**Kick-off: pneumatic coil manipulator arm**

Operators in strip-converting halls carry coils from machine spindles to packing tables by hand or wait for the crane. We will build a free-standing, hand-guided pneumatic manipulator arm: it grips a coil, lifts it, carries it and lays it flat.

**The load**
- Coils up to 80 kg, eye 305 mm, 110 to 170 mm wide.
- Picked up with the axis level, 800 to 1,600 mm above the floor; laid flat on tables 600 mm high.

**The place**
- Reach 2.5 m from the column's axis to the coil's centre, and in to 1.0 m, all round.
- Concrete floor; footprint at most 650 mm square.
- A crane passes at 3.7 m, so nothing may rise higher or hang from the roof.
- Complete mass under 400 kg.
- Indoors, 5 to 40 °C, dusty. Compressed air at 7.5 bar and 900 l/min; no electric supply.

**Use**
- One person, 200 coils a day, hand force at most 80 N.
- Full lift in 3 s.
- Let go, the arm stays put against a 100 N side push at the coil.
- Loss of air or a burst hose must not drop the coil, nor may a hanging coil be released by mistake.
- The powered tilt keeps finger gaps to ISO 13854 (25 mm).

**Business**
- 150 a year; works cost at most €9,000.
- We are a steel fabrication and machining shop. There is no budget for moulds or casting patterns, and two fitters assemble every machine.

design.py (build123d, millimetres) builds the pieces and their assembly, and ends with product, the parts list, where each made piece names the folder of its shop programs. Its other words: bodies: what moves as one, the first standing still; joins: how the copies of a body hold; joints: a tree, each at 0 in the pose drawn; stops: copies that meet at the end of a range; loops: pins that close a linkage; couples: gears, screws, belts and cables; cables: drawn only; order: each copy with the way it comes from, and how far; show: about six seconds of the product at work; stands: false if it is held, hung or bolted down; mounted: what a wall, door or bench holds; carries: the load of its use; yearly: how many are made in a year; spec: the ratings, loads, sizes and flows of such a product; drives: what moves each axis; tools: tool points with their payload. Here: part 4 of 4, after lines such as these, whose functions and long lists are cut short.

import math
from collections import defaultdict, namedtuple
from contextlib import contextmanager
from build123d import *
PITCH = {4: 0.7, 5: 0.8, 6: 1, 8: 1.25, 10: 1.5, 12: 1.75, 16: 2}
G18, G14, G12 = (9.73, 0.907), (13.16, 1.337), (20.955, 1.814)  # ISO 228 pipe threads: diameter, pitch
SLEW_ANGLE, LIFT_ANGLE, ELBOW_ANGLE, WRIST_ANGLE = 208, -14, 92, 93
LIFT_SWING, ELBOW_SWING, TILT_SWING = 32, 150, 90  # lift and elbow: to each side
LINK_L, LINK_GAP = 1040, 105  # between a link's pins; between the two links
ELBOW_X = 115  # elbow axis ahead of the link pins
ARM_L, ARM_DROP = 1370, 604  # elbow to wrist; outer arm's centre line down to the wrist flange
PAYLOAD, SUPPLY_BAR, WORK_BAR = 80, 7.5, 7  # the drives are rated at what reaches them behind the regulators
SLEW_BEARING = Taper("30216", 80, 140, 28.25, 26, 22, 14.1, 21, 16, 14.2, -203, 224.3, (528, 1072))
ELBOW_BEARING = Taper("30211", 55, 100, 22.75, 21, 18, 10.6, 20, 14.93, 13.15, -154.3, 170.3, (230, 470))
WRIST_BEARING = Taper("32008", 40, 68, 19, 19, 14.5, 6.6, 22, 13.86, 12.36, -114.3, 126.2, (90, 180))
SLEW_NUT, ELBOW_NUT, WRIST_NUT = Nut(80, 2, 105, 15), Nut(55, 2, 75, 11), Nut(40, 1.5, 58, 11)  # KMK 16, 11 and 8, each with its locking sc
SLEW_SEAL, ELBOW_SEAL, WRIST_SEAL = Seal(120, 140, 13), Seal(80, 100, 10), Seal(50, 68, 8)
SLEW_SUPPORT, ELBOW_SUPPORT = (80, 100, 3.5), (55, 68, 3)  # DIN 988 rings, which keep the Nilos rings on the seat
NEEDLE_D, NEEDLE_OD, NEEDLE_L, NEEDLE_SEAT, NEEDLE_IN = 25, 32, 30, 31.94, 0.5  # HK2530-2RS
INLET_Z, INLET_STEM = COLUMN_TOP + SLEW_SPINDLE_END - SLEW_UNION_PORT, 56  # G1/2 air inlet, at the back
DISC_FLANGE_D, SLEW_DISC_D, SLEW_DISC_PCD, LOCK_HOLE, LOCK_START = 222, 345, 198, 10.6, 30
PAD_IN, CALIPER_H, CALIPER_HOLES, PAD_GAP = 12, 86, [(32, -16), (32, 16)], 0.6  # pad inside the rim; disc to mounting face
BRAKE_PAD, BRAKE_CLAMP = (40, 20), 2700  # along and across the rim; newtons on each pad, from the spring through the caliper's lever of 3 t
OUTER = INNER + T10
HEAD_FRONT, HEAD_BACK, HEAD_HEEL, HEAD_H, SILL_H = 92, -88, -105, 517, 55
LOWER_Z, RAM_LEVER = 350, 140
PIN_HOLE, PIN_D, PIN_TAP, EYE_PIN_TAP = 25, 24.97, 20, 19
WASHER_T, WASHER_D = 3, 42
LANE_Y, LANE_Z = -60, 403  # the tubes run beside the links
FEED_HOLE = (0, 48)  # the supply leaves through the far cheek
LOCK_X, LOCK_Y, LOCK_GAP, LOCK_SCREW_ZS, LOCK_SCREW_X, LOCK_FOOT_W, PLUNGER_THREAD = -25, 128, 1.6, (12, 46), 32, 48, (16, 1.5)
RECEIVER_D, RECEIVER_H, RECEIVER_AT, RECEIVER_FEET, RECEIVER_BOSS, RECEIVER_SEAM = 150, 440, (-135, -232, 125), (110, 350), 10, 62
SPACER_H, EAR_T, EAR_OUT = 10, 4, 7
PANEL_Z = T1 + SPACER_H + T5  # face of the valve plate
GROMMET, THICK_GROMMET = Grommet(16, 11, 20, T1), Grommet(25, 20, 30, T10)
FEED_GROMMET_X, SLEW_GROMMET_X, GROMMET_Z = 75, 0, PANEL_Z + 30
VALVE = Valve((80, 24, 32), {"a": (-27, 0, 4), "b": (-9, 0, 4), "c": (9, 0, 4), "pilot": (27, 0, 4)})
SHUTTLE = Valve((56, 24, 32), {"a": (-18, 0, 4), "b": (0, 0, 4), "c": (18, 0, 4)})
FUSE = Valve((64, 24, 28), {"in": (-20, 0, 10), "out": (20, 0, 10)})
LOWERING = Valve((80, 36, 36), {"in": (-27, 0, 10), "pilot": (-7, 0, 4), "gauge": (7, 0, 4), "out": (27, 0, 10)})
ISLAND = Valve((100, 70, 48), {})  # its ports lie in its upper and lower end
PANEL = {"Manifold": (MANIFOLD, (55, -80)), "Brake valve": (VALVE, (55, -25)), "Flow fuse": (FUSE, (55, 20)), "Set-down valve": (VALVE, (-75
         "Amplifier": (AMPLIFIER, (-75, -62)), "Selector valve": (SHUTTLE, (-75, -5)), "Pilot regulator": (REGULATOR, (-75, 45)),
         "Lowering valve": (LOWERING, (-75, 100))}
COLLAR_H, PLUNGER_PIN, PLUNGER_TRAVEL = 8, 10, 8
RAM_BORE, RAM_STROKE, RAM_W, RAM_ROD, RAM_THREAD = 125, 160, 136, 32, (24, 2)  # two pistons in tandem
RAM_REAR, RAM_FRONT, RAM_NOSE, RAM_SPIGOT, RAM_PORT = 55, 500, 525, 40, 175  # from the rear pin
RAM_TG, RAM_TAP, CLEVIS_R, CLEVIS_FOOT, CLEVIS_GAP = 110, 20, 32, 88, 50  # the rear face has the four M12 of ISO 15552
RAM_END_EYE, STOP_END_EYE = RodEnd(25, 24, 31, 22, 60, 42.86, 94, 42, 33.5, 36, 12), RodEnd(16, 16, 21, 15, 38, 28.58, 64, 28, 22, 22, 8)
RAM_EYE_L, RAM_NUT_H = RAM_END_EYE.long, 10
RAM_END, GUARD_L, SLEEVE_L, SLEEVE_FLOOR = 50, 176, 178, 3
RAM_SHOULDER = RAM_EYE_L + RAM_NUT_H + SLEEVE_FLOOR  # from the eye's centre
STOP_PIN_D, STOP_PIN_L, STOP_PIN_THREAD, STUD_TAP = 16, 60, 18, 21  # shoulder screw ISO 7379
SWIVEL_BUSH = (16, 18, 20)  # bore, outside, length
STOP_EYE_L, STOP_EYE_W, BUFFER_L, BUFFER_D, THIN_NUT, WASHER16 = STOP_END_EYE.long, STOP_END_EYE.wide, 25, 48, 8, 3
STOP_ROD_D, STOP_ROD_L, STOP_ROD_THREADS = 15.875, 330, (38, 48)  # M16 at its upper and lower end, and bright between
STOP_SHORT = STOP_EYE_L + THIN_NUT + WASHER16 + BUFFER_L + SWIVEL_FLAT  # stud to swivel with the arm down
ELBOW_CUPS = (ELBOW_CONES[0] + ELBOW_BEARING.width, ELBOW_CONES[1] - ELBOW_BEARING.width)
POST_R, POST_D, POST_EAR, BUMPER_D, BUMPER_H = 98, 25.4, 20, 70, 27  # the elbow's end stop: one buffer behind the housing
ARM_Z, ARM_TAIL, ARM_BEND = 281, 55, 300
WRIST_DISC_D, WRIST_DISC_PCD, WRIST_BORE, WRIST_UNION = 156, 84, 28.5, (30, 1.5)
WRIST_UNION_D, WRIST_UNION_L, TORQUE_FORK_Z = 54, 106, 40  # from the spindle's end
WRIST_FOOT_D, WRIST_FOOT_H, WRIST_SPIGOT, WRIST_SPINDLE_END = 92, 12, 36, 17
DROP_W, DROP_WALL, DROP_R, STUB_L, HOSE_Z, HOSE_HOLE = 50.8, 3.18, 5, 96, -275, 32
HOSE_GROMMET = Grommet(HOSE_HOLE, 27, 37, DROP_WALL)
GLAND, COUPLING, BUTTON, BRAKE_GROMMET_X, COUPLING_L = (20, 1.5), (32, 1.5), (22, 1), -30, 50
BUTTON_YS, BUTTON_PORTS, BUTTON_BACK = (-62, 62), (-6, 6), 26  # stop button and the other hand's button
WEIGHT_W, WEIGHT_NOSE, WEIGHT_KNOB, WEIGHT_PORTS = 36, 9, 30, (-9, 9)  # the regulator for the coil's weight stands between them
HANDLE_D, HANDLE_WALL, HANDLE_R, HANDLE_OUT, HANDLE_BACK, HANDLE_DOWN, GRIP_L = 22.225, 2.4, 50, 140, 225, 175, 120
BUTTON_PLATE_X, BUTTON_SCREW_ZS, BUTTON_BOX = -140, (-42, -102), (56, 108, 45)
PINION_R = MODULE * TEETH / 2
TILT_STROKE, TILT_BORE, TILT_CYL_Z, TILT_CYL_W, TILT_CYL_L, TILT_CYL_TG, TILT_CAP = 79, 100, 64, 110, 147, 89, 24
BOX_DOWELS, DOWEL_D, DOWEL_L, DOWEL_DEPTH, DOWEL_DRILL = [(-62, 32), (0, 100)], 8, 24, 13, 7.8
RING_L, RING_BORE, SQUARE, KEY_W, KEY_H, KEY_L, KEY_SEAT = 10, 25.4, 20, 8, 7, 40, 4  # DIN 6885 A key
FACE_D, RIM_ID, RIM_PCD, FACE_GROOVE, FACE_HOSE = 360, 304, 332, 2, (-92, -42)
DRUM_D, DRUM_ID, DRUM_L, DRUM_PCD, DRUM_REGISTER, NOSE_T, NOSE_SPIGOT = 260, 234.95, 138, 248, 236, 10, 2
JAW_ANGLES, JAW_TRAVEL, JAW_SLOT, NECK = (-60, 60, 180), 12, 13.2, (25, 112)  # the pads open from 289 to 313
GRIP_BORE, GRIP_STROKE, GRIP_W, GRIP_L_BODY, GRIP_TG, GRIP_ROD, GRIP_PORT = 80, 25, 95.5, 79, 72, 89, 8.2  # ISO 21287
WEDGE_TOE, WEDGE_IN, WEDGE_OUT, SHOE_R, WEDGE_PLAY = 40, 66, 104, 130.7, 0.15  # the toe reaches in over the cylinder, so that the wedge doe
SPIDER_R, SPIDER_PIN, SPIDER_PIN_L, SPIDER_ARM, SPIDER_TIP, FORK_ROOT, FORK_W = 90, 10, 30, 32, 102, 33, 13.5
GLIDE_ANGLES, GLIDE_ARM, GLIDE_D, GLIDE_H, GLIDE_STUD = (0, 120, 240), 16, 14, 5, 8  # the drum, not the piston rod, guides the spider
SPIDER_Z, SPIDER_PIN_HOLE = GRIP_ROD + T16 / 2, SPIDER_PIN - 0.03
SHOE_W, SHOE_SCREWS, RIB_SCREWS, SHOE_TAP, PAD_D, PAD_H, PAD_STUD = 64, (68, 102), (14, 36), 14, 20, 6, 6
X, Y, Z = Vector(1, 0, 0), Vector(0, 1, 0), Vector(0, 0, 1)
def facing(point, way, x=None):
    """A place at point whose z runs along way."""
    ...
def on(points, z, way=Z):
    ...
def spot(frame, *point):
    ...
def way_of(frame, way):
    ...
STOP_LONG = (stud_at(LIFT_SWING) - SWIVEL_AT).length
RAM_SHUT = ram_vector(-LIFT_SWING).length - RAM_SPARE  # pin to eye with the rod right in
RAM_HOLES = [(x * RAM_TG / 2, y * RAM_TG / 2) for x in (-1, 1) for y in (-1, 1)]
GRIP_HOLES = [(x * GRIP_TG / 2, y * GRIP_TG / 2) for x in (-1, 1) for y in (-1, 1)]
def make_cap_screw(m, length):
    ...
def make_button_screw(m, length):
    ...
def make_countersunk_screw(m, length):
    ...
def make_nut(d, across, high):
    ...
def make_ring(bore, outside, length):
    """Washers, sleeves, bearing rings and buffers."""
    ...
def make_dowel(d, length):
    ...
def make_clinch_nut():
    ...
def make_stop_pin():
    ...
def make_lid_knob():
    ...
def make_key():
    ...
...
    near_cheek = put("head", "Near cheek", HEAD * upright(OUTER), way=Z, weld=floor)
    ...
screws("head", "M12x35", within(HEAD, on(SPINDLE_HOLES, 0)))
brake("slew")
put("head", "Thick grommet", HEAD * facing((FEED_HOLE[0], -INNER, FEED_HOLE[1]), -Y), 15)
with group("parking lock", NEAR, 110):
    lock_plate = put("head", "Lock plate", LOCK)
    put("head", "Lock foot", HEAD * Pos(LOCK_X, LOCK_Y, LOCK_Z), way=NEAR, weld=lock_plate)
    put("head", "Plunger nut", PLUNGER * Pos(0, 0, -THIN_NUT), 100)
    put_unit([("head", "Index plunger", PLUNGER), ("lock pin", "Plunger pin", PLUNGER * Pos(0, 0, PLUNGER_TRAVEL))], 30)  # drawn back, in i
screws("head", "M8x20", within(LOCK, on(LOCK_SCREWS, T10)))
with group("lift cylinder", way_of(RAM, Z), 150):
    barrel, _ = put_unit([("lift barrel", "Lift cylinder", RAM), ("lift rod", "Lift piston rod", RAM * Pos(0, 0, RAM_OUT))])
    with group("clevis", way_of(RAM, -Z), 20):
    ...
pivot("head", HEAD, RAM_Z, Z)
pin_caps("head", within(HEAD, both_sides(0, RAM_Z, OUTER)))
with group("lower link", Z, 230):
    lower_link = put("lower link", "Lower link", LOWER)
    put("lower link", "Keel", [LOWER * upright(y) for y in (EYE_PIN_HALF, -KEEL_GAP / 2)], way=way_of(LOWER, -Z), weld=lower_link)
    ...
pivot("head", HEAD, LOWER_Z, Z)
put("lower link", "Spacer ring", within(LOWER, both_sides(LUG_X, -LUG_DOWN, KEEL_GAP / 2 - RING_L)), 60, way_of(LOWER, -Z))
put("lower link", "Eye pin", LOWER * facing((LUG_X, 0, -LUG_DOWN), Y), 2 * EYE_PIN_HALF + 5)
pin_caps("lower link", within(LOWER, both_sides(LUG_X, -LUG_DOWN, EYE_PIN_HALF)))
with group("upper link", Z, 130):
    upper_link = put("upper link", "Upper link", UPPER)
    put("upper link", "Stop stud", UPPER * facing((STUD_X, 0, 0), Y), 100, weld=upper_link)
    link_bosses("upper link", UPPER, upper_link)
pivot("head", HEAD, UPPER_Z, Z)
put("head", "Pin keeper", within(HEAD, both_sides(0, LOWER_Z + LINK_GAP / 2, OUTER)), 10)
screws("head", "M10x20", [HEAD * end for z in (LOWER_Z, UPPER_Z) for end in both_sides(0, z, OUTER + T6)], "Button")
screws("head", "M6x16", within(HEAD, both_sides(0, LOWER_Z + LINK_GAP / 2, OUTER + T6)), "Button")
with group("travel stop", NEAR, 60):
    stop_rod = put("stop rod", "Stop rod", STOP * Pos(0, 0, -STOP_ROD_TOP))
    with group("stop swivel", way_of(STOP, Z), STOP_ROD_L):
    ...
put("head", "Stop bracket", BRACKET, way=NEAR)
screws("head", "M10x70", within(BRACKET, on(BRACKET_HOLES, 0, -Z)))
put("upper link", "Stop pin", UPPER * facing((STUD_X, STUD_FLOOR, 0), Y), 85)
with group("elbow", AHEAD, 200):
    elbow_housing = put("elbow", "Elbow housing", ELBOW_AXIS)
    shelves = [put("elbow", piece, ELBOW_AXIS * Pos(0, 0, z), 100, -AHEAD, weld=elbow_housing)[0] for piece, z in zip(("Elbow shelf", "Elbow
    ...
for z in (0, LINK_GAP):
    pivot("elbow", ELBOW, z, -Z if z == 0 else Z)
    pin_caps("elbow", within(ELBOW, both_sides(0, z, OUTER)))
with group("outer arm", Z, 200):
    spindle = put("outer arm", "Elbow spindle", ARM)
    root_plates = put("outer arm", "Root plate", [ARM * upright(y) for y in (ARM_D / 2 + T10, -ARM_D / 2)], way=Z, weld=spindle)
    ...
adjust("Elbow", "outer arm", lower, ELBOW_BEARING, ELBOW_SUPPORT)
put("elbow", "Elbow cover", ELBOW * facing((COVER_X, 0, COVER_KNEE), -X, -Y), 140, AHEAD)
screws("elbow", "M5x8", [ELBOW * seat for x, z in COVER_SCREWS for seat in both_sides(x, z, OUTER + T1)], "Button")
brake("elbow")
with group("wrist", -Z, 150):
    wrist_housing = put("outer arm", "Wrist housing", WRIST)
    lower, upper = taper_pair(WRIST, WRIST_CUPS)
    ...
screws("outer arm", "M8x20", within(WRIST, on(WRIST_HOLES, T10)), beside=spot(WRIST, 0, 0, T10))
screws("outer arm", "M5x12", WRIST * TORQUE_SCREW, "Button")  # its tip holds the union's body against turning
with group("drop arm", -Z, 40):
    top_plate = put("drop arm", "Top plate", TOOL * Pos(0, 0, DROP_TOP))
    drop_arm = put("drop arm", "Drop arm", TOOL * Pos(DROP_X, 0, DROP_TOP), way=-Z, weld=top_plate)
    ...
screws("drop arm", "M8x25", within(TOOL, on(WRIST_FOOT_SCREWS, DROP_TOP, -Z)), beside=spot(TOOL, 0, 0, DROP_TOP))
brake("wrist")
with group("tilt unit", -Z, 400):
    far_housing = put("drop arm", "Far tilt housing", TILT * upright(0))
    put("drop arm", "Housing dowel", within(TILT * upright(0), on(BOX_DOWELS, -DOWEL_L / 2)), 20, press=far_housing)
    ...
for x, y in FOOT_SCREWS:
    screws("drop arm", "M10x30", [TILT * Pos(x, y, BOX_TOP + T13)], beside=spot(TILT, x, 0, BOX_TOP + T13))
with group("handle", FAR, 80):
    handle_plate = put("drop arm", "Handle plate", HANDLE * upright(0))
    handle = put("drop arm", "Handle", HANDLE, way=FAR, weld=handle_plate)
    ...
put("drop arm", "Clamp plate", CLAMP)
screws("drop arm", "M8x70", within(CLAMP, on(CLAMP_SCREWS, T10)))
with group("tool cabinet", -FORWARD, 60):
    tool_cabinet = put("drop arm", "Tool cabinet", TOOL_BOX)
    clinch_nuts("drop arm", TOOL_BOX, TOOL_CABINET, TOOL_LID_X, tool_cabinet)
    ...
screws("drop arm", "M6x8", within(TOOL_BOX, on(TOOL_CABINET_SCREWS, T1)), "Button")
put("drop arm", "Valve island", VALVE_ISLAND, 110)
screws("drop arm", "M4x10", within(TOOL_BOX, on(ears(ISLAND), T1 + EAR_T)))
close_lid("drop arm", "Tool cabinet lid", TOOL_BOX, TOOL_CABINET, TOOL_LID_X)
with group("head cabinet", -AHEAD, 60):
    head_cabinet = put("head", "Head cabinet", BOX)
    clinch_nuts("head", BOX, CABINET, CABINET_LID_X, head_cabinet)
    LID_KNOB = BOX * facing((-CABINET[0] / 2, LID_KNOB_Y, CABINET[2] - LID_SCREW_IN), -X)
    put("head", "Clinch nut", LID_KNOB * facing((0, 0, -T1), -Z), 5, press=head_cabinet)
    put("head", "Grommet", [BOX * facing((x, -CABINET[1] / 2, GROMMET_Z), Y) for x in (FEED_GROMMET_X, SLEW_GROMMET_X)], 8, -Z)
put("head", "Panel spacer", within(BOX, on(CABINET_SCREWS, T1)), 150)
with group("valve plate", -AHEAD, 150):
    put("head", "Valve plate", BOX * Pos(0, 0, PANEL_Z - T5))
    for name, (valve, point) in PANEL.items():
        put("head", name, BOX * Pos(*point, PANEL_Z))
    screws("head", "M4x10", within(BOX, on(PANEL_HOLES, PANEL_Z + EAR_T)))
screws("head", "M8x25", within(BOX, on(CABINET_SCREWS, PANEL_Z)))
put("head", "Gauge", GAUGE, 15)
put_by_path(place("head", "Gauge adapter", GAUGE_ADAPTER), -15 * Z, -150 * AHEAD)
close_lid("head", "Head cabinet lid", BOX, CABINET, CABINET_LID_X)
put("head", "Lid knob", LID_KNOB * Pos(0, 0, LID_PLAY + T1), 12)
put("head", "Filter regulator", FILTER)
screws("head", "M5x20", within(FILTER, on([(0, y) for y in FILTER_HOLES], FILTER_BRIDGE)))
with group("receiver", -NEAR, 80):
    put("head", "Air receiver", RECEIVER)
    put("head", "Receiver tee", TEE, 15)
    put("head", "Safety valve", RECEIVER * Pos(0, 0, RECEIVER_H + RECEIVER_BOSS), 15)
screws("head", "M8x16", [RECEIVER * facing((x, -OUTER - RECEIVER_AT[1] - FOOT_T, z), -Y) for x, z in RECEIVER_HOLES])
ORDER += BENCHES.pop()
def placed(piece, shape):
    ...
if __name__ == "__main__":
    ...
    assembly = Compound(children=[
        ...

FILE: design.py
        *placed("Low-end sensor", make_piston_sensor()),  # Low-end sensor
        *placed("Coil feeler", make_coil_feeler()),  # Coil feeler
        *placed("Brake caliper", make_caliper_body()),  # Brake caliper
        *placed("Brake pad", make_caliper_pad()),  # Brake pad
        *placed("Stop pin", make_stop_pin()),  # Stop pin
        *placed("Swivel bush", make_ring(*SWIVEL_BUSH)),  # Swivel bush
        *placed("Stop rod end", make_rod_end_body(STOP_END_EYE)),  # Stop rod end
        *placed("Rod end ball", make_rod_end_ball(STOP_END_EYE)),  # Rod end ball
        *placed("Stop buffer", make_ring(STOP_ROD_D - 0.4, BUFFER_D, BUFFER_L)),  # Stop buffer
        *placed("Elbow bumper", make_ring(POST_D - 0.4, BUMPER_D, BUMPER_H)),  # Elbow bumper
        *placed("Index plunger", make_plunger_body()),  # Index plunger
        *placed("Plunger pin", make_plunger_pin()),  # Plunger pin
        *placed("Plunger nut", make_nut(PLUNGER_THREAD[0], 24, THIN_NUT)),  # Plunger nut
        *placed("Slew union rotor", make_slew_union_rotor()),  # Slew union rotor
        *placed("Slew union body", make_slew_union_body()),  # Slew union body
        *placed("Wrist union rotor", make_wrist_union_rotor()),  # Wrist union rotor
        *placed("Wrist union body", make_wrist_union_body()),  # Wrist union body
        *placed("Air inlet", make_straight_fitting(12, INLET_STEM)),  # Air inlet
        *placed("Spindle fitting", make_straight_fitting(10)),  # Spindle fitting
        *placed("Filter regulator", make_filter_regulator()),  # Filter regulator
        *placed("Air receiver", make_receiver()),  # Air receiver
        *placed("Receiver tee", make_receiver_tee()),  # Receiver tee
        *placed("Safety valve", make_safety_valve()),  # Safety valve
        *placed("Gauge", make_gauge()),  # Gauge
        *placed("Gauge adapter", make_gauge_adapter()),  # Gauge adapter
        *placed("Manifold", make_manifold()),  # Manifold
        *placed("Amplifier", make_amplifier()),  # Amplifier
        *placed("Pilot regulator", make_pilot_regulator()),  # Pilot regulator
        *placed("Weight regulator", make_weight_regulator()),  # Weight regulator
        *placed("Selector valve", make_air_valve(SHUTTLE)),  # Selector valve
        *placed("Flow fuse", make_air_valve(FUSE)),  # Flow fuse
        *placed("Lowering valve", make_air_valve(LOWERING)),  # Lowering valve
        *placed("Set-down valve", make_air_valve(VALVE)),  # Set-down valve
        *placed("Brake valve", make_air_valve(VALVE)),  # Brake valve
        *placed("Blocking valve", make_blocking_valve()),  # Blocking valve
        *placed("Valve island", make_valve_island()),  # Valve island
        *placed("Push-in elbow", make_push_in_elbow()),  # Push-in elbow
        *placed("Check valve", make_check_valve()),  # Check valve
        *placed("Hose gland", make_gland()),  # Hose gland
        *placed("Gland nut", make_nut(GLAND[0], 24, 3)),  # Gland nut
        *placed("Tube coupling", make_coupling()),  # Tube coupling
        *placed("Coupling nut", make_nut(COUPLING[0], 36, 4)),  # Coupling nut
        *placed("Stop button", make_panel_button(40, 30)),  # Stop button
        *placed("Release button", make_panel_button(24, 15)),  # Release button
        *placed("Button nut", make_nut(BUTTON[0], 26, 2.5)),  # Button nut
        *placed("Button box", make_button_box()),  # Button box
        *placed("Hand grip", make_hand_grip()),  # Hand grip
        *placed("Lid knob", make_lid_knob()),  # Lid knob
        *placed("Grommet", make_grommet(GROMMET)),  # Grommet
        *placed("Thick grommet", make_grommet(THICK_GROMMET)),  # Thick grommet
        *placed("Hose grommet", make_grommet(HOSE_GROMMET)),  # Hose grommet
        *placed("Tube clamp", make_tube_clamp()),  # Tube clamp
        *placed("Jaw pad", make_stud_pad(PAD_D, PAD_H, PAD_STUD)),  # Jaw pad
        *placed("Glide pad", make_stud_pad(GLIDE_D, GLIDE_H, GLIDE_STUD)),  # Glide pad
        *placed("Pinion key", make_key()),  # Pinion key
        *placed("Housing dowel", make_dowel(DOWEL_D, DOWEL_L)),  # Housing dowel
        *placed("Spider pin", make_dowel(SPIDER_PIN, SPIDER_PIN_L)),  # Spider pin
        *placed("Panel spacer", make_ring(8.4, 16, SPACER_H)),  # Panel spacer
        *placed("Clinch nut", make_clinch_nut()),  # Clinch nut
        *placed("Thin nut M16", make_nut(16, 24, THIN_NUT)),  # Thin nut M16
        *placed("Large washer M16", make_ring(17, 50, WASHER16)),  # Large washer M16
        *placed("Cap screw M4x10", make_cap_screw(4, 10)),  # Cap screw M4x10
        *placed("Cap screw M5x20", make_cap_screw(5, 20)),  # Cap screw M5x20
        *placed("Cap screw M6x12", make_cap_screw(6, 12)),  # Cap screw M6x12
        *placed("Cap screw M6x16", make_cap_screw(6, 16)),  # Cap screw M6x16
        *placed("Cap screw M6x20", make_cap_screw(6, 20)),  # Cap screw M6x20
        *placed("Cap screw M6x25, thread lock", make_cap_screw(6, 25)),  # Cap screw M6x25, thread lock
        *placed("Cap screw M8x16, thread lock", make_cap_screw(8, 16)),  # Cap screw M8x16, thread lock
        *placed("Cap screw M8x20, thread lock", make_cap_screw(8, 20)),  # Cap screw M8x20, thread lock
        *placed("Cap screw M8x25, thread lock", make_cap_screw(8, 25)),  # Cap screw M8x25, thread lock
        *placed("Cap screw M8x60, thread lock", make_cap_screw(8, 60)),  # Cap screw M8x60, thread lock
        *placed("Cap screw M8x70", make_cap_screw(8, 70)),  # Cap screw M8x70
        *placed("Cap screw M8x180", make_cap_screw(8, 180)),  # Cap screw M8x180
        *placed("Cap screw M10x30, thread lock", make_cap_screw(10, 30)),  # Cap screw M10x30, thread lock
        *placed("Cap screw M10x70, thread lock", make_cap_screw(10, 70)),  # Cap screw M10x70, thread lock
        *placed("Cap screw M12x30, thread lock", make_cap_screw(12, 30)),  # Cap screw M12x30, thread lock
        *placed("Cap screw M12x35, thread lock", make_cap_screw(12, 35)),  # Cap screw M12x35, thread lock
        *placed("Button screw M5x8", make_button_screw(5, 8)),  # Button screw M5x8
        *placed("Button screw M5x12, thread lock", make_button_screw(5, 12)),  # Button screw M5x12, thread lock
        *placed("Button screw M5x20", make_button_screw(5, 20)),  # Button screw M5x20
        *placed("Button screw M6x8", make_button_screw(6, 8)),  # Button screw M6x8
        *placed("Button screw M6x16", make_button_screw(6, 16)),  # Button screw M6x16
        *placed("Button screw M10x20, thread lock", make_button_screw(10, 20)),  # Button screw M10x20, thread lock
        *placed("Countersunk screw M4x8, thread lock", make_countersunk_screw(4, 8)),  # Countersunk screw M4x8, thread lock
        *placed("Countersunk screw M6x16, thread lock", make_countersunk_screw(6, 16)),  # Countersunk screw M6x16, thread lock
        *placed("Countersunk screw M6x20, thread lock", make_countersunk_screw(6, 20)),  # Countersunk screw M6x20, thread lock
        *placed("Countersunk screw M8x16, thread lock", make_countersunk_screw(8, 16)),  # Countersunk screw M8x16, thread lock
        *placed("Countersunk screw M10x25, thread lock", make_countersunk_screw(10, 25)),  # Countersunk screw M10x25, thread lock
    ])


# ================================================================ pieces
ORANGE, NAVY, GREY, BLACK, ZINC, BRIGHT = "#e8490f paint", "#1c2230 paint", "#b4b7b9 paint", "black paint", "zinc steel", "aluminium"
S235, S355, SHEET, C45, ALLOY = "mild steel S235", "structural steel S355", "steel DC01", "steel C45", "aluminium 6061-T6"
MADE = {
    (S235, NAVY): ["Base plate", "Strut", "Column flange"],
    (S355, NAVY): ["Column"],
    (S355, ORANGE): ["Slew housing", "Slew flange", "Disc flange", "Head floor", "Near cheek", "Far cheek", "Head back", "Head sill", "Slew brake arm", "Stop bracket",
                     "Lower link", "Upper link", "Link boss", "Keel", "Stop stud", "Clevis plate", "Clevis lug", "Elbow cheek", "Elbow shelf", "Elbow stop", "Elbow post", "Elbow dog",
                     "Elbow housing", "Elbow brake arm", "Elbow spindle", "Root plate", "Outer arm", "Arm cap", "Wrist flange", "Top plate", "Drop arm", "Drop knee", "Knee cap",
                     "Plate gusset", "Foot plate", "Cabinet plate", "Clamp plate", "Handle plate", "Handle", "Button plate", "Side plate"],
    (S235, ZINC): ["Slew disc", "Elbow disc", "Wrist disc", "Pin keeper", "Valve plate", "Stop swivel", "Spacer ring", "Spider", "Jaw", "Jaw heel"],
    (S355, ZINC): ["Wrist housing", "Lock plate", "Lock foot"],
    (S235, "blackened steel"): ["Pin cap"],
    (SHEET, GREY): ["Head cabinet", "Head cabinet lid", "Tool cabinet", "Tool cabinet lid", "Elbow cover"],
    (C45, "bright steel"): ["Slew spindle", "Tilt shaft", "Jaw wedge"],
    (C45, ZINC): ["Wrist spindle", "Stop rod"],
    ("phosphor bronze", "bronze"): ["Rack guide", "Short way", "Long way"],
    ("alloy steel 42CrMo4", "bright steel"): ["Pinion", "Rack"],
    ("hardened shaft steel", "ground steel"): ["Link pin", "Eye pin"],
    (ALLOY, BLACK): ["Rod guard", "Rod sleeve"],
    (ALLOY, "#8b8e90 paint"): ["Face plate", "Rim guard"],
    (ALLOY, "grey anodised aluminium"): ["Far tilt housing", "Near tilt housing", "Nose cap"],
    (ALLOY, BRIGHT): ["Cylinder spacer", "Drum", "Drum lid"],
}
STANDARDS = {"Cap": "ISO4762", "Button": "ISO7380", "Countersunk": "ISO10642"}


def thread(male, size, length, start=Pos()):
    """A thread that runs from start against its z; size is a coarse diameter, or diameter and pitch."""
    d, pitch = size if isinstance(size, tuple) else (size, PITCH[size])
    return {"male": male, "d": d, "pitch": pitch, "from": numbers(start.position), "to": numbers(spot(start, 0, 0, -length))}


def bought(name, material, finish, grams, *threads):
    return {"bought": name, "material": material, "finish": finish, "grams": grams, **({"threads": list(threads)} if threads else {})}


def nut_of(name, size, high, grams, material="steel", finish=ZINC):
    return bought(name, material, finish, grams, thread(False, size, high, Pos(0, 0, high)))


def grommet(size, grams):
    return {**bought(f"rubber grommet for a {size.hole} mm hole, {size.hole} x {size.bore}, {size.panel:.1f} mm panel", "rubber", "black rubber", grams), "flexible": True}


def swivel_parts(joint, bearing, nut, nut_name, nut_grams, seal):
    name = f"taper roller bearing {bearing.name}, {bearing.bore} x {bearing.od} x {bearing.width}"
    return {f"{joint} bearing cup": bought(name, "bearing steel 100Cr6", "ground steel", bearing.grams[0]),
            f"{joint} bearing cone": bought(name, "bearing steel 100Cr6", "ground steel", bearing.grams[1]),
            f"{joint} bearing nut": nut_of(f"bearing nut {nut_name} with locking screw, M{nut.d} x {nut.pitch}", (nut.d, nut.pitch), nut.high, nut_grams, finish="blackened steel"),
            f"{joint} seal": bought(f"radial lip seal {seal.d} x {seal.od} x {seal.wide}, NBR", "rubber NBR", "black rubber", round(0.7 * seal.d))}


LIFT_RAM = f"tandem air cylinder, bore {RAM_BORE}, stroke {RAM_STROKE}, two pistons on one inlet, single acting and vented, low friction, magnetic piston, rod end M24 x 2, 10 bar"
TILT_CYLINDER = f"tie-rod air cylinder, bore {TILT_BORE}, stroke {TILT_STROKE}, double acting, 10 bar"
GRIP_CYLINDER = f"compact air cylinder ISO 21287, bore {GRIP_BORE}, stroke {GRIP_STROKE}, double acting, magnetic piston, 10 bar"
CALIPER = "floating lever caliper with spring-loaded air cylinder, bore 50, spring applied and released at 5.5 bar, 2000 N braking force, for a 6 mm disc"
ONE_WAY_UNION = "rotary air union G1/2 with side port, one passage, 10 bar"
MANY_WAY_UNION = "rotary air union M30 x 1.5 with torque fork, six passages, end ports for one tube of 6 and five of 3, 10 bar"
PISTON_SENSOR = "pneumatic proximity switch for a magnetic piston, venting, tube 4"
ROD_END, RAM_ROD_END = "female rod end M16, right-hand, bore 16, 28.5 kN", "female rod end M24 x 2, right-hand, bore 25, 68 kN"
INDEX_PLUNGER = "index plunger M16x1.5, pin 10, travel 8, with rest position"
BOUGHT = {
    **swivel_parts("Slew", SLEW_BEARING, SLEW_NUT, "KMK 16", 400, SLEW_SEAL),
    **swivel_parts("Elbow", ELBOW_BEARING, ELBOW_NUT, "KMK 11", 160, ELBOW_SEAL),
    **swivel_parts("Wrist", WRIST_BEARING, WRIST_NUT, "KMK 8", 100, WRIST_SEAL),
    "Slew grease shield": bought(f"Nilos ring {SLEW_BEARING.name} AV", "steel", ZINC, 45),
    "Elbow grease shield": bought(f"Nilos ring {ELBOW_BEARING.name} AV", "steel", ZINC, 25),
    "Slew support ring": bought("support ring DIN 988, {} x {} x {}".format(*SLEW_SUPPORT), "spring steel", "blackened steel", 78),
    "Elbow support ring": bought("support ring DIN 988, {} x {} x {}".format(*ELBOW_SUPPORT), "spring steel", "blackened steel", 30),
    "Grease nipple": bought("grease nipple M6, DIN 71412 A, straight", "steel", ZINC, 3.1, thread(True, 6, 5.5)),
    "Needle bearing": bought(f"sealed drawn cup needle bearing HK2530-2RS, {NEEDLE_D} x {NEEDLE_OD} x {NEEDLE_L}", "bearing steel 100Cr6", "bright steel", 47),
    "Thrust washer": bought(f"bronze thrust washer {PIN_HOLE} x {WASHER_D} x {WASHER_T}", "phosphor bronze", "bronze", 23),
    "Tilt bearing outer ring": {"bought": "BEARING 6205"},
    "Tilt bearing inner ring": {"bought": "BEARING 6205"},
    "Lift cylinder": bought(LIFT_RAM, "aluminium", BRIGHT, 7900, thread(False, G12, 9, RAM_INLET), thread(False, 4, 6, LOW_END_SEAT),
                            *[thread(False, 12, RAM_TAP, hole) for hole in on(RAM_HOLES, RAM_REAR, -Z)]),
    "Lift piston rod": bought(LIFT_RAM, "steel", "chrome", 5600, thread(True, RAM_THREAD, RAM_END, facing((0, 0, RAM_SHUT - RAM_SHOULDER), -Z))),
    "Piston rod nut": nut_of("piston rod nut M24 x 2", RAM_THREAD, RAM_NUT_H, 55),
    "Piston rod eye": bought(RAM_ROD_END, "steel", ZINC, 581, thread(False, RAM_THREAD, RAM_END_EYE.tapped, facing((0, 0, -RAM_EYE_L), -Z))),
    "Piston rod ball": bought(RAM_ROD_END, "bearing steel", "chrome", 169),
    "Tilt cylinder": bought(TILT_CYLINDER, "aluminium", BRIGHT, 2000, *[thread(False, G18, 8, port) for port in (TILT_FRONT_PORT, TILT_REAR_PORT)]),
    "Tilt piston rod": bought(TILT_CYLINDER, "steel", "chrome", 850, thread(True, 12, 20, facing((0, 0, TILT_WH), -Z))),
    "Grip cylinder": bought(GRIP_CYLINDER, "aluminium", BRIGHT, 950, *[thread(False, G18, 7.5, port) for port in GRIP_PORTS],
                            *[thread(False, 10, 20, hole) for hole in on(GRIP_HOLES, 0, -Z)], thread(False, 4, 6, SENSOR_SEAT)),
    "Grip piston rod": bought(GRIP_CYLINDER, "steel", "chrome", 380, thread(False, 12, 20, Pos(0, 0, GRIP_ROD))),
    "Coil sensor": bought(PISTON_SENSOR, "PA6", "black plastic", 14),
    "Low-end sensor": bought(PISTON_SENSOR, "PA6", "black plastic", 14),
    "Coil feeler": bought("plunger valve M12, vents until it is pressed, 16 overtravel, tube 4", "stainless steel", "bright steel", 110, thread(True, 12, FEELER_THREAD)),
    "Brake caliper": bought(CALIPER, "aluminium", BRIGHT, 820, *[thread(False, 6, 15, hole) for hole in on(CALIPER_HOLES, CALIPER_H)]),
    "Brake pad": bought(CALIPER, "steel with friction lining", "dark grey plastic", 40),
    "Stop pin": bought(f"shoulder screw {STOP_PIN_D} x {STOP_PIN_L}, M12, ISO 7379, 12.9, thread lock", "alloy steel 12.9", "blackened steel", 140,
                       thread(True, 12, STOP_PIN_THREAD - 4, Pos(0, 0, -4))),
    "Swivel bush": bought("wrapped composite bush {} x {} x {}".format(*SWIVEL_BUSH), "mild steel strip with sintered bronze and PTFE lining", "tin-plated steel", 8),
    "Stop rod end": bought(ROD_END, "steel", ZINC, 157, thread(False, 16, STOP_END_EYE.tapped, facing((0, 0, -STOP_EYE_L), -Z))),
    "Rod end ball": bought(ROD_END, "bearing steel", "chrome", 53),
    "Stop buffer": bought(f"polyurethane buffer ring for a rod of 16, {BUFFER_D} x {BUFFER_L}, 90 Shore A", "rubber", "black rubber", 48),
    "Elbow bumper": bought(f"polyurethane buffer ring for a pin of 25, {BUMPER_D} x {BUMPER_H}, 90 Shore A", "rubber", "black rubber", 108),
    "Index plunger": bought(INDEX_PLUNGER, "steel", ZINC, 35, thread(True, PLUNGER_THREAD, 25, Pos(0, 0, -1))),
    "Plunger pin": bought(INDEX_PLUNGER, "steel", "black plastic", 35),
    "Plunger nut": {"bought": "ISO4035 M16x1.5"},
    "Slew union rotor": bought(ONE_WAY_UNION, "stainless steel", "bright steel", 330, thread(True, G12, UNION_THREAD)),
    "Slew union body": bought(ONE_WAY_UNION, "aluminium", BRIGHT, 600, thread(False, G12, INLET_THREAD + 2, UNION_INLET)),
    "Wrist union rotor": bought(MANY_WAY_UNION, "stainless steel", "bright steel", 560, thread(True, WRIST_UNION, UNION_THREAD)),
    "Wrist union body": bought(MANY_WAY_UNION, "aluminium", BRIGHT, 430),
    "Air inlet": bought(f"push-in fitting G1/2 on a stem of {INLET_STEM}, tube 12", "brass", "nickel", 165, thread(True, G12, INLET_THREAD)),
    "Spindle fitting": bought("push-in fitting G1/2, tube 10", "brass", "nickel", 55, thread(True, G12, INLET_THREAD)),
    "Filter regulator": bought("air service unit G3/8: shut-off valve, 5 micron filter, regulator 0.5 to 10 bar, check valve", "aluminium", "dark grey plastic", 620),
    "Air receiver": bought("air receiver 6 litres, 11 bar, two G1/2 ports, with feet", "steel", ORANGE, 5200,
                           thread(False, G12, 12, facing((0, 0, -RECEIVER_BOSS), -Z)), thread(False, G12, 12, Pos(0, 0, RECEIVER_H + RECEIVER_BOSS))),
    "Receiver tee": bought("push-in tee G1/2, tube 10, with drain cock", "brass", "nickel", 190, thread(True, G12, 10)),
    "Safety valve": bought("angle safety valve G1/2, 9 bar", "brass", "brass", 160, thread(True, G12, 10)),
    "Gauge": bought("pressure gauge 80, 0 to 10 bar, G1/4 below", "stainless steel", "stainless steel", 180, thread(True, G14, 11)),
    "Gauge adapter": bought("push-in fitting, female G1/4, tube 4", "brass", "nickel", 20, thread(False, G14, 12, facing((0, 0, 0), -Z))),
    "Manifold": bought("air manifold with multi-tube connector, tubes 10 and 4", "aluminium", BRIGHT, 480),
    "Amplifier": bought("pilot-operated precision regulator, relieving, 2000 l/min, 0 to 10 bar", "aluminium", "dark grey paint", 620),
    "Pilot regulator": bought("precision air regulator 0.1 to 8 bar, locking knob", "aluminium", "blue plastic", 280),
    "Weight regulator": bought("miniature precision air regulator 0.5 to 8 bar, relieving, for a 22 mm panel hole, locking knob, tube 4", "aluminium", "blue plastic", 140,
                               thread(True, BUTTON, WEIGHT_NOSE, Pos(0, 0, WEIGHT_NOSE))),
    "Selector valve": bought("shuttle valve, tube 4", "aluminium", BRIGHT, 100),
    "Flow fuse": bought("two-way air fuse, shuts over 800 l/min and resets itself, tube 10", "aluminium", BRIGHT, 110),
    "Lowering valve": bought("2/2 air valve, air piloted, normally open, with a bypass throttle and a gauge port, tube 10", "aluminium", BRIGHT, 260),
    "Set-down valve": bought("3/2 pressure sequence valve with two outlets, open under its setting of 1 to 8 bar, tube 4", "aluminium", BRIGHT, 150),
    "Brake valve": bought("3/2 air valve with two outlets, air piloted, normally shut and vented, tube 4", "aluminium", BRIGHT, 140),
    "Blocking valve": bought("2/2 blocking valve G1/2, air piloted, normally shut, tube 10", "aluminium", "black plastic", 110, thread(True, G12, 8)),
    "Valve island": bought("air-piloted valve island: tilt and grip valves with flow controls, grip stall sensor and load signal, two-hand block, brake valve, cut-out at 6.8 bar",
                           "aluminium", "dark grey plastic", 1050),
    "Check valve": bought("pilot-operated check valve G1/8, banjo, tube 6, pilot tube 4", "brass", "nickel", 40, thread(True, G18, 6)),
    "Push-in elbow": bought("push-in elbow fitting G1/8, tube 6", "brass", "nickel", 14, thread(True, G18, 6)),
    "Hose gland": bought("hose gland M20 x 1.5, 12 mm", "PA6", "black plastic", 10, thread(True, GLAND, 9)),
    "Gland nut": nut_of("hex lock nut M20x1.5, 24 across flats, 3 high", GLAND, 3, 5, "brass", "nickel"),
    "Tube coupling": bought("multi-hole gland M32 x 1.5, eight ways of 4 to 6", "PA6", "black plastic", 120, thread(True, COUPLING, 9)),
    "Coupling nut": nut_of("hex lock nut M32x1.5, 36 across flats, 4 high", COUPLING, 4, 11, "brass", "nickel"),
    "Stop button": bought("pneumatic emergency stop button 22 mm, latching, 3/2 valve", "PA6", "red plastic", 60, thread(True, BUTTON, BUTTON_BACK)),
    "Release button": bought("pneumatic push button 22 mm, spring return, 3/2 valve", "PA6", "black plastic", 45, thread(True, BUTTON, BUTTON_BACK)),
    "Button nut": nut_of("hex lock nut M22x1, 26 across flats, 2.5 high", BUTTON, 2.5, 4, "brass", "nickel"),
    "Button box": bought("pneumatic push-button station, four 3/2 valves, connector for five tubes of 2", "PA6", "black plastic", 320, *[thread(False, 5, 17, hole) for hole in on(BUTTON_BOX_HOLES, 0)]),
    "Hand grip": bought(f"rubber hand grip 22 x {GRIP_L}", "rubber", "black rubber", 45),
    "Lid knob": bought("star knob 32, M5x10 stud", "PA6", "black plastic", 12, thread(True, 5, 10)),
    "Grommet": grommet(GROMMET, 1.3),
    "Thick grommet": grommet(THICK_GROMMET, 4),
    "Hose grommet": grommet(HOSE_GROMMET, 4),
    "Tube clamp": bought("twin tube clamp 12 and 4", "PP", "black plastic", 9),
    "Jaw pad": bought(f"rubber gripper pad {PAD_D} x {PAD_H}, stud M6", "rubber", "grey rubber", 5, thread(True, 6, PAD_STUD)),
    "Glide pad": bought(f"acetal glide pad {GLIDE_D} x {GLIDE_H}, stud M6", "acetal (POM)", "white plastic", 3, thread(True, 6, GLIDE_STUD)),
    "Pinion key": bought(f"parallel key DIN6885 A {KEY_W} x {KEY_H} x {KEY_L}, steel C45", C45, "bright steel", 17),
    "Housing dowel": {"bought": f"ISO2338 {DOWEL_D}x{DOWEL_L}"},
    "Spider pin": bought(f"hardened dowel pin {SPIDER_PIN} m6 x {SPIDER_PIN_L}, steel, ISO 8734", "bearing steel 100Cr6", "ground steel", 18),
    "Panel spacer": bought(f"steel spacer sleeve 8.4 x 16 x {SPACER_H}", "steel", ZINC, 11),
    "Clinch nut": {"bought": "CLINCH M5"},
    "Thin nut M16": {"bought": "ISO4035 M16"},
    "Large washer M16": bought(f"large washer M16, 17 x 50 x {WASHER16}, ISO 7093", "steel", ZINC, 41),
    **{name: {"bought": f"{STANDARDS[name.split()[0]]} {name.split()[2].rstrip(',')}", "finish": ZINC} for name in PLACES if " screw " in name},
}


# ================================================================ air tubes
def run(body, frame, *points):
    return [(body, spot(frame, *point)) for point in points]


def mouth(body, port, lead):
    """A tube's end in a push-in port, and the corner that it leads straight to."""
    return run(body, port, (0, 0, COLLAR_H), (0, 0, COLLAR_H + lead))

def tube(d, corners, finish="blue plastic", wide=None):
    """A tube through corners (body, point), each rounded to four diameters or as far as its neighbours allow; wide: corner: radius."""
    points = [point for _, point in corners]
    ways = [(b - a).normalized() for a, b in zip(points, points[1:])]
    halves = [0, *[math.tan(math.radians(a.get_angle(b)) / 2) for a, b in zip(ways, ways[1:])], 0]
    room = [(b - a).length / max(p + q, 0.01) for a, b, p, q in zip(points, points[1:], halves, halves[1:])]
    through = [(corners[0][0], points[0], ways[0])]
    for k, (body, point) in enumerate(corners[1:-1], 1):
        tangent = halves[k] * min((wide or {}).get(k, 4 * d), room[k - 1], room[k])
        through += [(body, point - ways[k - 1] * tangent, ways[k - 1]), (body, point + ways[k] * tangent, ways[k])]
    through.append((corners[-1][0], points[-1], ways[-1]))
    kept = [a for a, b in zip(through, through[1:]) if (a[1] - b[1]).length > 1] + through[-1:]
    return {"d": d, "finish": finish, "through": [[body, numbers(point), numbers(way)] for body, point, way in kept]}


def panel_port(name, port):
    valve, point = PANEL[name]
    return BOX * Pos(*point, PANEL_Z) * Pos(*valve.ports[port][:2], valve.size[2])


def rise(port, z):
    """From a valve in the head cabinet straight out to z above the cabinet's back."""
    return mouth("head", port, z - COLLAR_H - (BOX.inverse() * port).position.Z)


def arch(d, start, end, z):
    return tube(d, rise(start, z) + rise(end, z)[::-1])


def lane(port, z, height):
    """From a valve out through the window and between the links' bosses, at that height in the head."""
    return rise(port, z) + run("head", HEAD, (HEAD_BACK - z, LANE_Y, height), (55, LANE_Y, height))


def along_link(d, until):
    return run("lower link", LOWER, (170, LANE_Y, CLAMP_WAYS[d]), (until, LANE_Y, CLAMP_WAYS[d]))


def from_coupling(way, *points):
    """From the valve island's lower end, down through the coupling."""
    start = run("drop arm", VALVE_ISLAND * island_port(-1), (*COUPLING_PORTS[way], COLLAR_H))
    return start + run("drop arm", TOOL_COUPLING, (*COUPLING_PORTS[way], COUPLING_L + 26)) + run("drop arm", TILT, *points)


def to_elbow_fitting(body, port, lead):
    return mouth(body, port * ELBOW_MOUTH, lead)[::-1]


def into_drum(way, dx, dy, z):
    x, y = FACE_HOSE[0] + dx, FACE_HOSE[1] + dy
    return from_coupling(way, (-54 - 2 * dy, -x, 140), (-98 - 2 * dy, -x, -y)) + run("chuck", CHUCK, (x, y, -45), (x, y, z))


def to_caliper(joint):
    return mouth(CALIPERS[joint][0], CALIPERS[joint][1] * CALIPER_PORT, 24)[::-1]


BLOCKER = [RAM * RAM_INLET * port for port in BLOCK_PORTS]
HOSE = "black rubber"
BUNDLE = (lane(panel_port("Manifold", "bundle"), 125, LANE_Z - 6) + along_link(12, LINK_L - 230)
          + run("elbow", ELBOW, (-70, LANE_Y - 1, -38), (35, LANE_Y - 1, -38), (ELBOW_X, 0, -2))
          + run("outer arm", ARM, (0, 0, ARM_Z), (ARM_L, 0, ARM_Z)) + run("outer arm", WRIST_SWIVEL, (0, 0, WRIST_UNION_L + COLLAR_H)))
# One supply, compressed air at 7.5 bar and 900 l/min; there is nothing electric.
#   Inlet -> slew union -> spindle -> service unit -> receiver -> manifold, in tube 10.
#   Lift: the selector passes the higher of two pilots to the amplifier -> flow fuse -> lowering valve -> blocking valve -> both chambers, in tube 10.
#     The pilot regulator balances the empty arm (3.8 bar). The weight regulator, with its knob by the handle, balances the coil (6.3 bar for 80 kg).
#   The bundle takes air to the valve island in a tube of 6. Five of 3 carry the run, brake and release signals and the loaded pilot up, and the set-down signal down.
#   Tilt and grip: a valve each in the island, two tubes of 6 to each cylinder; the button box pilots them by five tubes of 2.
#     The chamber that holds the load has a check valve in its port, piloted from the other line by a tube of 4: a burst tube lets nothing go.
#     Tilt and release need both hands: their button in the box, and the release button on the cabinet.
#   The load signal feeds the weight regulator. It rises only once the grip has stalled at full pressure, and only if neither the coil feeler (no coil against
#     the heels) nor the coil sensor (jaws right out) vents it. If the coil is lost, the feeler vents it at once, and the flow fuse stops an arm that runs away.
#   Release drops the loaded pilot and shuts the lowering valve to its throttle, so the arm creeps down. Its pressure falls only when something carries the coil;
#     0.3 bar over the empty balance the set-down valve answers, and only that answer opens the jaws. On the lower buffer the low-end sensor vents it.
#   Brakes: springs close them. The brake valve opens the slew and elbow calipers, the island the wrist caliper, in tube 4.
#   The stop button, or a supply under 6.8 bar, vents the run and brake signals: the blocking valve shuts, the brakes close, and tilt and grip stay as they are.
TUBES = [
    tube(10, mouth("head", SPINDLE_OUTLET * Pos(0, 0, 8), 0)[:1] + run("head", HEAD, (0, 0, FEED_HOLE[1]), (0, -OUTER - 30, FEED_HOLE[1]), (-75, -OUTER - 28, FEED_HOLE[1]))
         + mouth("head", FILTER * FILTER_PORTS[0], 37)[::-1], HOSE),
    tube(10, mouth("head", FILTER * FILTER_PORTS[1], 40) + mouth("head", TEE * TEE_PORTS[0], 242)[::-1], HOSE),
    tube(10, mouth("head", TEE * TEE_PORTS[1], 136) + mouth("head", BOX * Pos(*PANEL["Manifold"][1], PANEL_Z) * MANIFOLD_INLET, 0)[:1], HOSE),
    arch(10, panel_port("Manifold", "feed"), panel_port("Amplifier", "in"), 106),
    arch(10, panel_port("Amplifier", "out"), panel_port("Flow fuse", "in"), 112),
    arch(10, panel_port("Flow fuse", "out"), panel_port("Lowering valve", "in"), 122),
    arch(4, panel_port("Manifold", 0), panel_port("Pilot regulator", "in"), 96),
    arch(4, panel_port("Manifold", 1), panel_port("Set-down valve", "a"), 90),
    arch(4, panel_port("Manifold", 2), panel_port("Selector valve", "b"), 86),
    arch(4, panel_port("Manifold", 3), panel_port("Set-down valve", "c"), 86),
    arch(4, panel_port("Manifold", 4), panel_port("Brake valve", "b"), 86),
    arch(4, panel_port("Manifold", 6), panel_port("Brake valve", "pilot"), 86),
    arch(4, panel_port("Manifold", 7), panel_port("Lowering valve", "pilot"), 100),
    arch(4, panel_port("Lowering valve", "gauge"), panel_port("Set-down valve", "pilot"), 132),
    arch(4, panel_port("Pilot regulator", "out"), panel_port("Selector valve", "a"), 78),
    arch(4, panel_port("Selector valve", "c"), panel_port("Amplifier", "pilot"), 92),
    tube(4, rise(panel_port("Amplifier", "gauge"), 104) + run("head", BOX, (-125, -40, 104), (-120, 128, 104)) + mouth("head", GAUGE_ADAPTER * Pos(0, 0, 16), 15)[::-1]),
    tube(10, lane(panel_port("Lowering valve", "out"), 135, LANE_Z + 10) + run("head", HEAD, (175, LANE_Y - 6, LANE_Z + 10)) + mouth("lift barrel", BLOCKER[0], 70)[::-1], HOSE),
    tube(4, lane(panel_port("Set-down valve", "b"), 140, LANE_Z - 26) + run("head", HEAD, (150, LANE_Y - 22, LANE_Z - 26))
         + mouth("lift barrel", RAM * LOW_END_SEAT * SENSOR_PORT, 22)[::-1], HOSE),
    tube(4, lane(panel_port("Manifold", 5), 142, LANE_Z + 22) + run("head", HEAD, (200, LANE_Y - 6, LANE_Z + 22)) + mouth("lift barrel", BLOCKER[1], 50)[::-1], HOSE),
    tube(4, rise(panel_port("Brake valve", "a"), 76) + run("head", BOX, (-12, -45, 76), (-12, -115, 66), (SLEW_GROMMET_X, -140, GROMMET_Z), (SLEW_GROMMET_X, -200, GROMMET_Z))
         + run("head", HEAD, (-150, -70, 90)) + to_caliper("slew"), HOSE),
    tube(4, lane(panel_port("Brake valve", "c"), 76, LANE_Z - 20) + along_link(4, LINK_L - 260) + run("elbow", ELBOW, (-190, -105, 40), (0, -125, 130)) + to_caliper("elbow"), HOSE),
    tube(12, BUNDLE, HOSE, {len(BUNDLE) - 2: ARM_BEND, len(BUNDLE) - 3: 38}),
    tube(12, run("drop arm", TOOL, (0, 0, WRIST_SPINDLE_END - UNION_THREAD - COLLAR_H), (0, 0, HOSE_Z + 8), (-104, 0, HOSE_Z - 8)) + run("drop arm", TOOL_GLAND, (0, 0, 50))
         + mouth("drop arm", VALVE_ISLAND * island_port(1), 0)[:1], HOSE),
    tube(4, mouth("drop arm", VALVE_ISLAND * island_port(1, BRAKE_GROMMET_X), 87) + run("drop arm", TOOL, (-84, 62, -300)) + to_caliper("wrist"), HOSE),
    *[tube(4, mouth("drop arm", VALVE_ISLAND * island_port(side, ISLAND_BUTTON_X, z), BUTTON_YS[1] - ISLAND.size[1] / 2 - COLLAR_H)
           + mouth("drop arm", button * facing((z, 0, -BUTTON_BACK), -Z), 0)[:1]) for side, button in ((-1, STOP_BUTTON), (1, RELEASE_BUTTON)) for z in BUTTON_PORTS],
    *[tube(4, mouth("drop arm", VALVE_ISLAND * port, 20) + mouth("drop arm", WEIGHT_REGULATOR * outlet, 17.5)[::-1]) for port, outlet in zip(ISLAND_WEIGHT_PORTS, WEIGHT_OUTLETS)],
    tube(6, from_coupling(5, (-92, -69, 142), (-177, -69, 118)) + to_elbow_fitting("drop arm", TILT_RAM * TILT_FRONT_PORT, 46), HOSE),
    tube(4, from_coupling(6, (-92, -82, 142), (-177, -82, 118)) + mouth("drop arm", TILT_RAM * TILT_FRONT_PORT * CHECK_PILOT, 52)[::-1], HOSE),
    tube(6, from_coupling(0, (-140, 40, 138), (-258, 70, 112)) + to_elbow_fitting("drop arm", TILT_RAM * TILT_REAR_PORT, 48), HOSE),
    tube(6, from_coupling(1, (-83, 110, 150)) + mouth("drop arm", BUTTONS * Pos(0, 0, -BUTTON_BOX[2]) * BUTTON_BOX_PORT, 24)[::-1], HOSE),
    tube(6, into_drum(2, -3, -4, 45) + to_elbow_fitting("chuck", CHUCK * GRIP_PORTS[0], 20), HOSE),
    tube(6, into_drum(3, -3, 4, 70) + to_elbow_fitting("chuck", CHUCK * GRIP_PORTS[1], 20), HOSE),
    tube(4, into_drum(4, 4.5, -4, 32) + mouth("chuck", CHUCK * GRIP_PORTS[0] * CHECK_PILOT, 30)[::-1], HOSE),
    tube(4, from_coupling(7, (-54, 86, 134), (-98, 110, 60)) + mouth("chuck", FEELER * FEELER_PORTS[0], 30)[::-1], HOSE),
    tube(4, mouth("chuck", FEELER * FEELER_PORTS[1], 18) + run("chuck", CHUCK, (FACE_HOSE[0] + 4.5, FACE_HOSE[1] + 4, -66), (FACE_HOSE[0] + 4.5, FACE_HOSE[1] + 4, 12))
         + mouth("chuck", CHUCK * SENSOR_SEAT * SENSOR_PORT, 18)[::-1], HOSE),
]


# ================================================================ axes
def joint(name, kind, on_body, moves, frame, axis, *limits, **more):
    return {"name": name, "type": kind, "on": on_body, "moves": moves, "at": numbers(frame.position), "axis": numbers(way_of(frame, axis)),
            **({"range": numbers(limits)} if limits else {}), **more}


def pinned(first, second, frame, axis, **more):
    return {"between": [first, second], "at": numbers(frame.position), "axis": numbers(way_of(frame, axis)), **more}


def pose(seconds, *values):
    return {"move": dict(zip(("slew", "lift", "elbow", "wrist", "tilt", "grip"), values)), "seconds": seconds}


def force(bore, rod=0):
    return WORK_BAR / 10 * math.pi * (bore ** 2 - rod ** 2) / 4


LIFT_RANGE = (-LIFT_SWING - LIFT_ANGLE, LIFT_SWING - LIFT_ANGLE)
ELBOW_RANGE = (-ELBOW_SWING - ELBOW_ANGLE, ELBOW_SWING - ELBOW_ANGLE)
LIFT_TORQUE = round(0.97 * (force(RAM_BORE) + force(RAM_BORE, RAM_ROD)) * RAM_LEVER / 1000, -1)  # less the friction of seals and pivots
TILT_TORQUE = round(0.88 * force(TILT_BORE, 20) * PINION_R / 1000)  # less the friction of seals, rack and teeth
GRIP_FORCE = round(0.95 * force(GRIP_BORE), -2)
PARKED = LOCK_START - (SLEW_ANGLE + math.degrees(math.atan2(LOCK_Y, LOCK_X))) % 60  # slew to the nearest parking hole
COIL_AT = numbers(spot(CHUCK, 0, 0, 110))

product = {
    "name": "Pneumatic roll lifting manipulator arm",
    "yearly": 150,
    "pieces": {**{name: {"folder": name.lower().replace(" ", "_"), "material": material, "finish": finish} for (material, finish), names in MADE.items() for name in names},
               **BOUGHT},
    "bodies": dict(BODIES),
    "joins": JOINS,
    "joints": [  # slew, elbow and wrist are steered by hand, and parked by their calipers
        joint("slew", "hinge", "base", "head", SLEW, Z, holds_by="hand"),
        joint("lift", "hinge", "head", "lower link", LOWER, -Y, *LIFT_RANGE),
        joint("elbow level", "hinge", "lower link", "elbow", ELBOW, Y),
        joint("elbow", "hinge", "elbow", "outer arm", ARM * Pos(0, 0, ELBOW_CUPS[1]), Z, *ELBOW_RANGE, holds_by="hand"),
        joint("wrist", "hinge", "outer arm", "drop arm", WRIST, Z, holds_by="hand"),
        joint("tilt", "hinge", "drop arm", "chuck", TILT, Y, 0, TILT_SWING),
        joint("grip", "slide", "chuck", "spider", CHUCK * Pos(0, 0, GRIP_ROD), Z, 0, GRIP_STROKE),
        joint("upper link", "hinge", "head", "upper link", UPPER, -Y),
        joint("lift barrel", "hinge", "head", "lift barrel", RAM, -Y),
        joint("lift rod", "slide", "lift barrel", "lift rod", RAM * Pos(0, 0, RAM_NOSE), Z, -RAM_OUT, RAM_STROKE - RAM_OUT),
        joint("stop swivel", "hinge", "head", "stop swivel", SWIVEL, Z),
        joint("stop rod", "slide", "stop swivel", "stop rod", SWIVEL, X, STOP_SHORT - STOP_WAY.length, STOP_LONG - STOP_WAY.length),
        joint("rack", "slide", "drop arm", "rack", TILT_RAM, Z, 0, TILT_STROKE),
        joint("parking lock", "slide", "head", "lock pin", PLUNGER, -Z, 0, PLUNGER_TRAVEL, after={"slew": round(PARKED, 2)}, holds_by=["Index plunger-1", "Plunger pin-1"]),
        *[joint(jaw, "slide", "chuck", jaw, frame * Pos(WEDGE_OUT, 0, DRUM_L / 2), X, 0, JAW_TRAVEL) for jaw, frame in JAWS.items()],
        *[joint(f"{name} brake", "slide", body, f"{name} brake", seat * Pos(0, 0, 15), -Z, 0, PAD_GAP) for name, (body, seat) in CALIPERS.items()],
    ],
    "loops": [
        pinned("upper link", "elbow", ELBOW * Pos(0, 0, LINK_GAP), Y),
        pinned("lift rod", "lower link", RAM_EYE, Y),
        pinned("stop rod", "upper link", STOP, Y),
        *[pinned(jaw, "spider", frame * Pos(SPIDER_R, 0, SPIDER_Z), Y, type="slot", along=numbers(way_of(frame, (-JAW_TRAVEL, 0, GRIP_STROKE)).normalized()))
          for jaw, frame in JAWS.items()],
    ],
    "couples": [{"follows": "rack", "drive": "tilt", "ratio": math.radians(PINION_R), "between": ["Rack-1", "Pinion-1"]}],
    "stops": [*[{"joint": "lift", "at": at, "between": [f"Stop buffer-{k}", "Stop swivel-1"]} for k, at in enumerate(LIFT_RANGE, 1)],
              *[{"joint": "elbow", "at": at, "between": ["Elbow bumper-1", "Elbow dog-1"]} for at in ELBOW_RANGE]],
    "drives": [
        {"joint": "lift", "by": ["Lift cylinder-1", "Lift piston rod-1"], "rated": LIFT_TORQUE, "peak": LIFT_TORQUE, "speed": 25,
         "brake": True},
        {"joint": "tilt", "by": ["Tilt cylinder-1", "Tilt piston rod-1"], "rated": TILT_TORQUE, "peak": TILT_TORQUE, "speed": 25},
        {"joint": "grip", "by": ["Grip cylinder-1", "Grip piston rod-1"], "rated": GRIP_FORCE, "peak": GRIP_FORCE, "speed": 25},
        *[{"joint": f"{name} brake", "by": [f"Brake caliper-{k}", f"Brake pad-{k}"], "rated": BRAKE_CLAMP, "peak": BRAKE_CLAMP, "speed": 5} for k, name in enumerate(CALIPERS, 1)],
    ],
    "tools": [{"on": "Drum-1", "at": COIL_AT, "payload_kg": PAYLOAD}],
    "cables": TUBES,
    "order": ORDER,
    "show": [
        pose(1.2, 0, -14, -25, -20, 0, 0),
        pose(0.5, 0, -14, -25, -20, 0, GRIP_STROKE),
        pose(1.2, 0, 30, -25, -20, 0, GRIP_STROKE),
        pose(1.6, 70, 30, -70, 70, 0, GRIP_STROKE),
        pose(1.0, 70, 30, -70, 70, TILT_SWING, GRIP_STROKE),
        pose(1.0, 70, -12, -70, 70, TILT_SWING, GRIP_STROKE),
        pose(0.5, 70, -12, -70, 70, TILT_SWING, 0),
    ],
    "stands": False,
    "mounted": ["Base plate-1"],
    "carries": [{"on": [f"Jaw-{k}" for k in (1, 2, 3)], "newtons": round(9.81 * PAYLOAD)}],  # a coil some 95 to 190 wide, against the heels
    "spec": {"grams": 300000,
             "flows": [{"of": "air", "bar": SUPPLY_BAR, "in": numbers(spot(AIR_INLET, 0, 0, INLET_STEM + 12)), "out": numbers(spot(SPINDLE_OUTLET, 0, 0, 12)), "bore": 8}]},
}
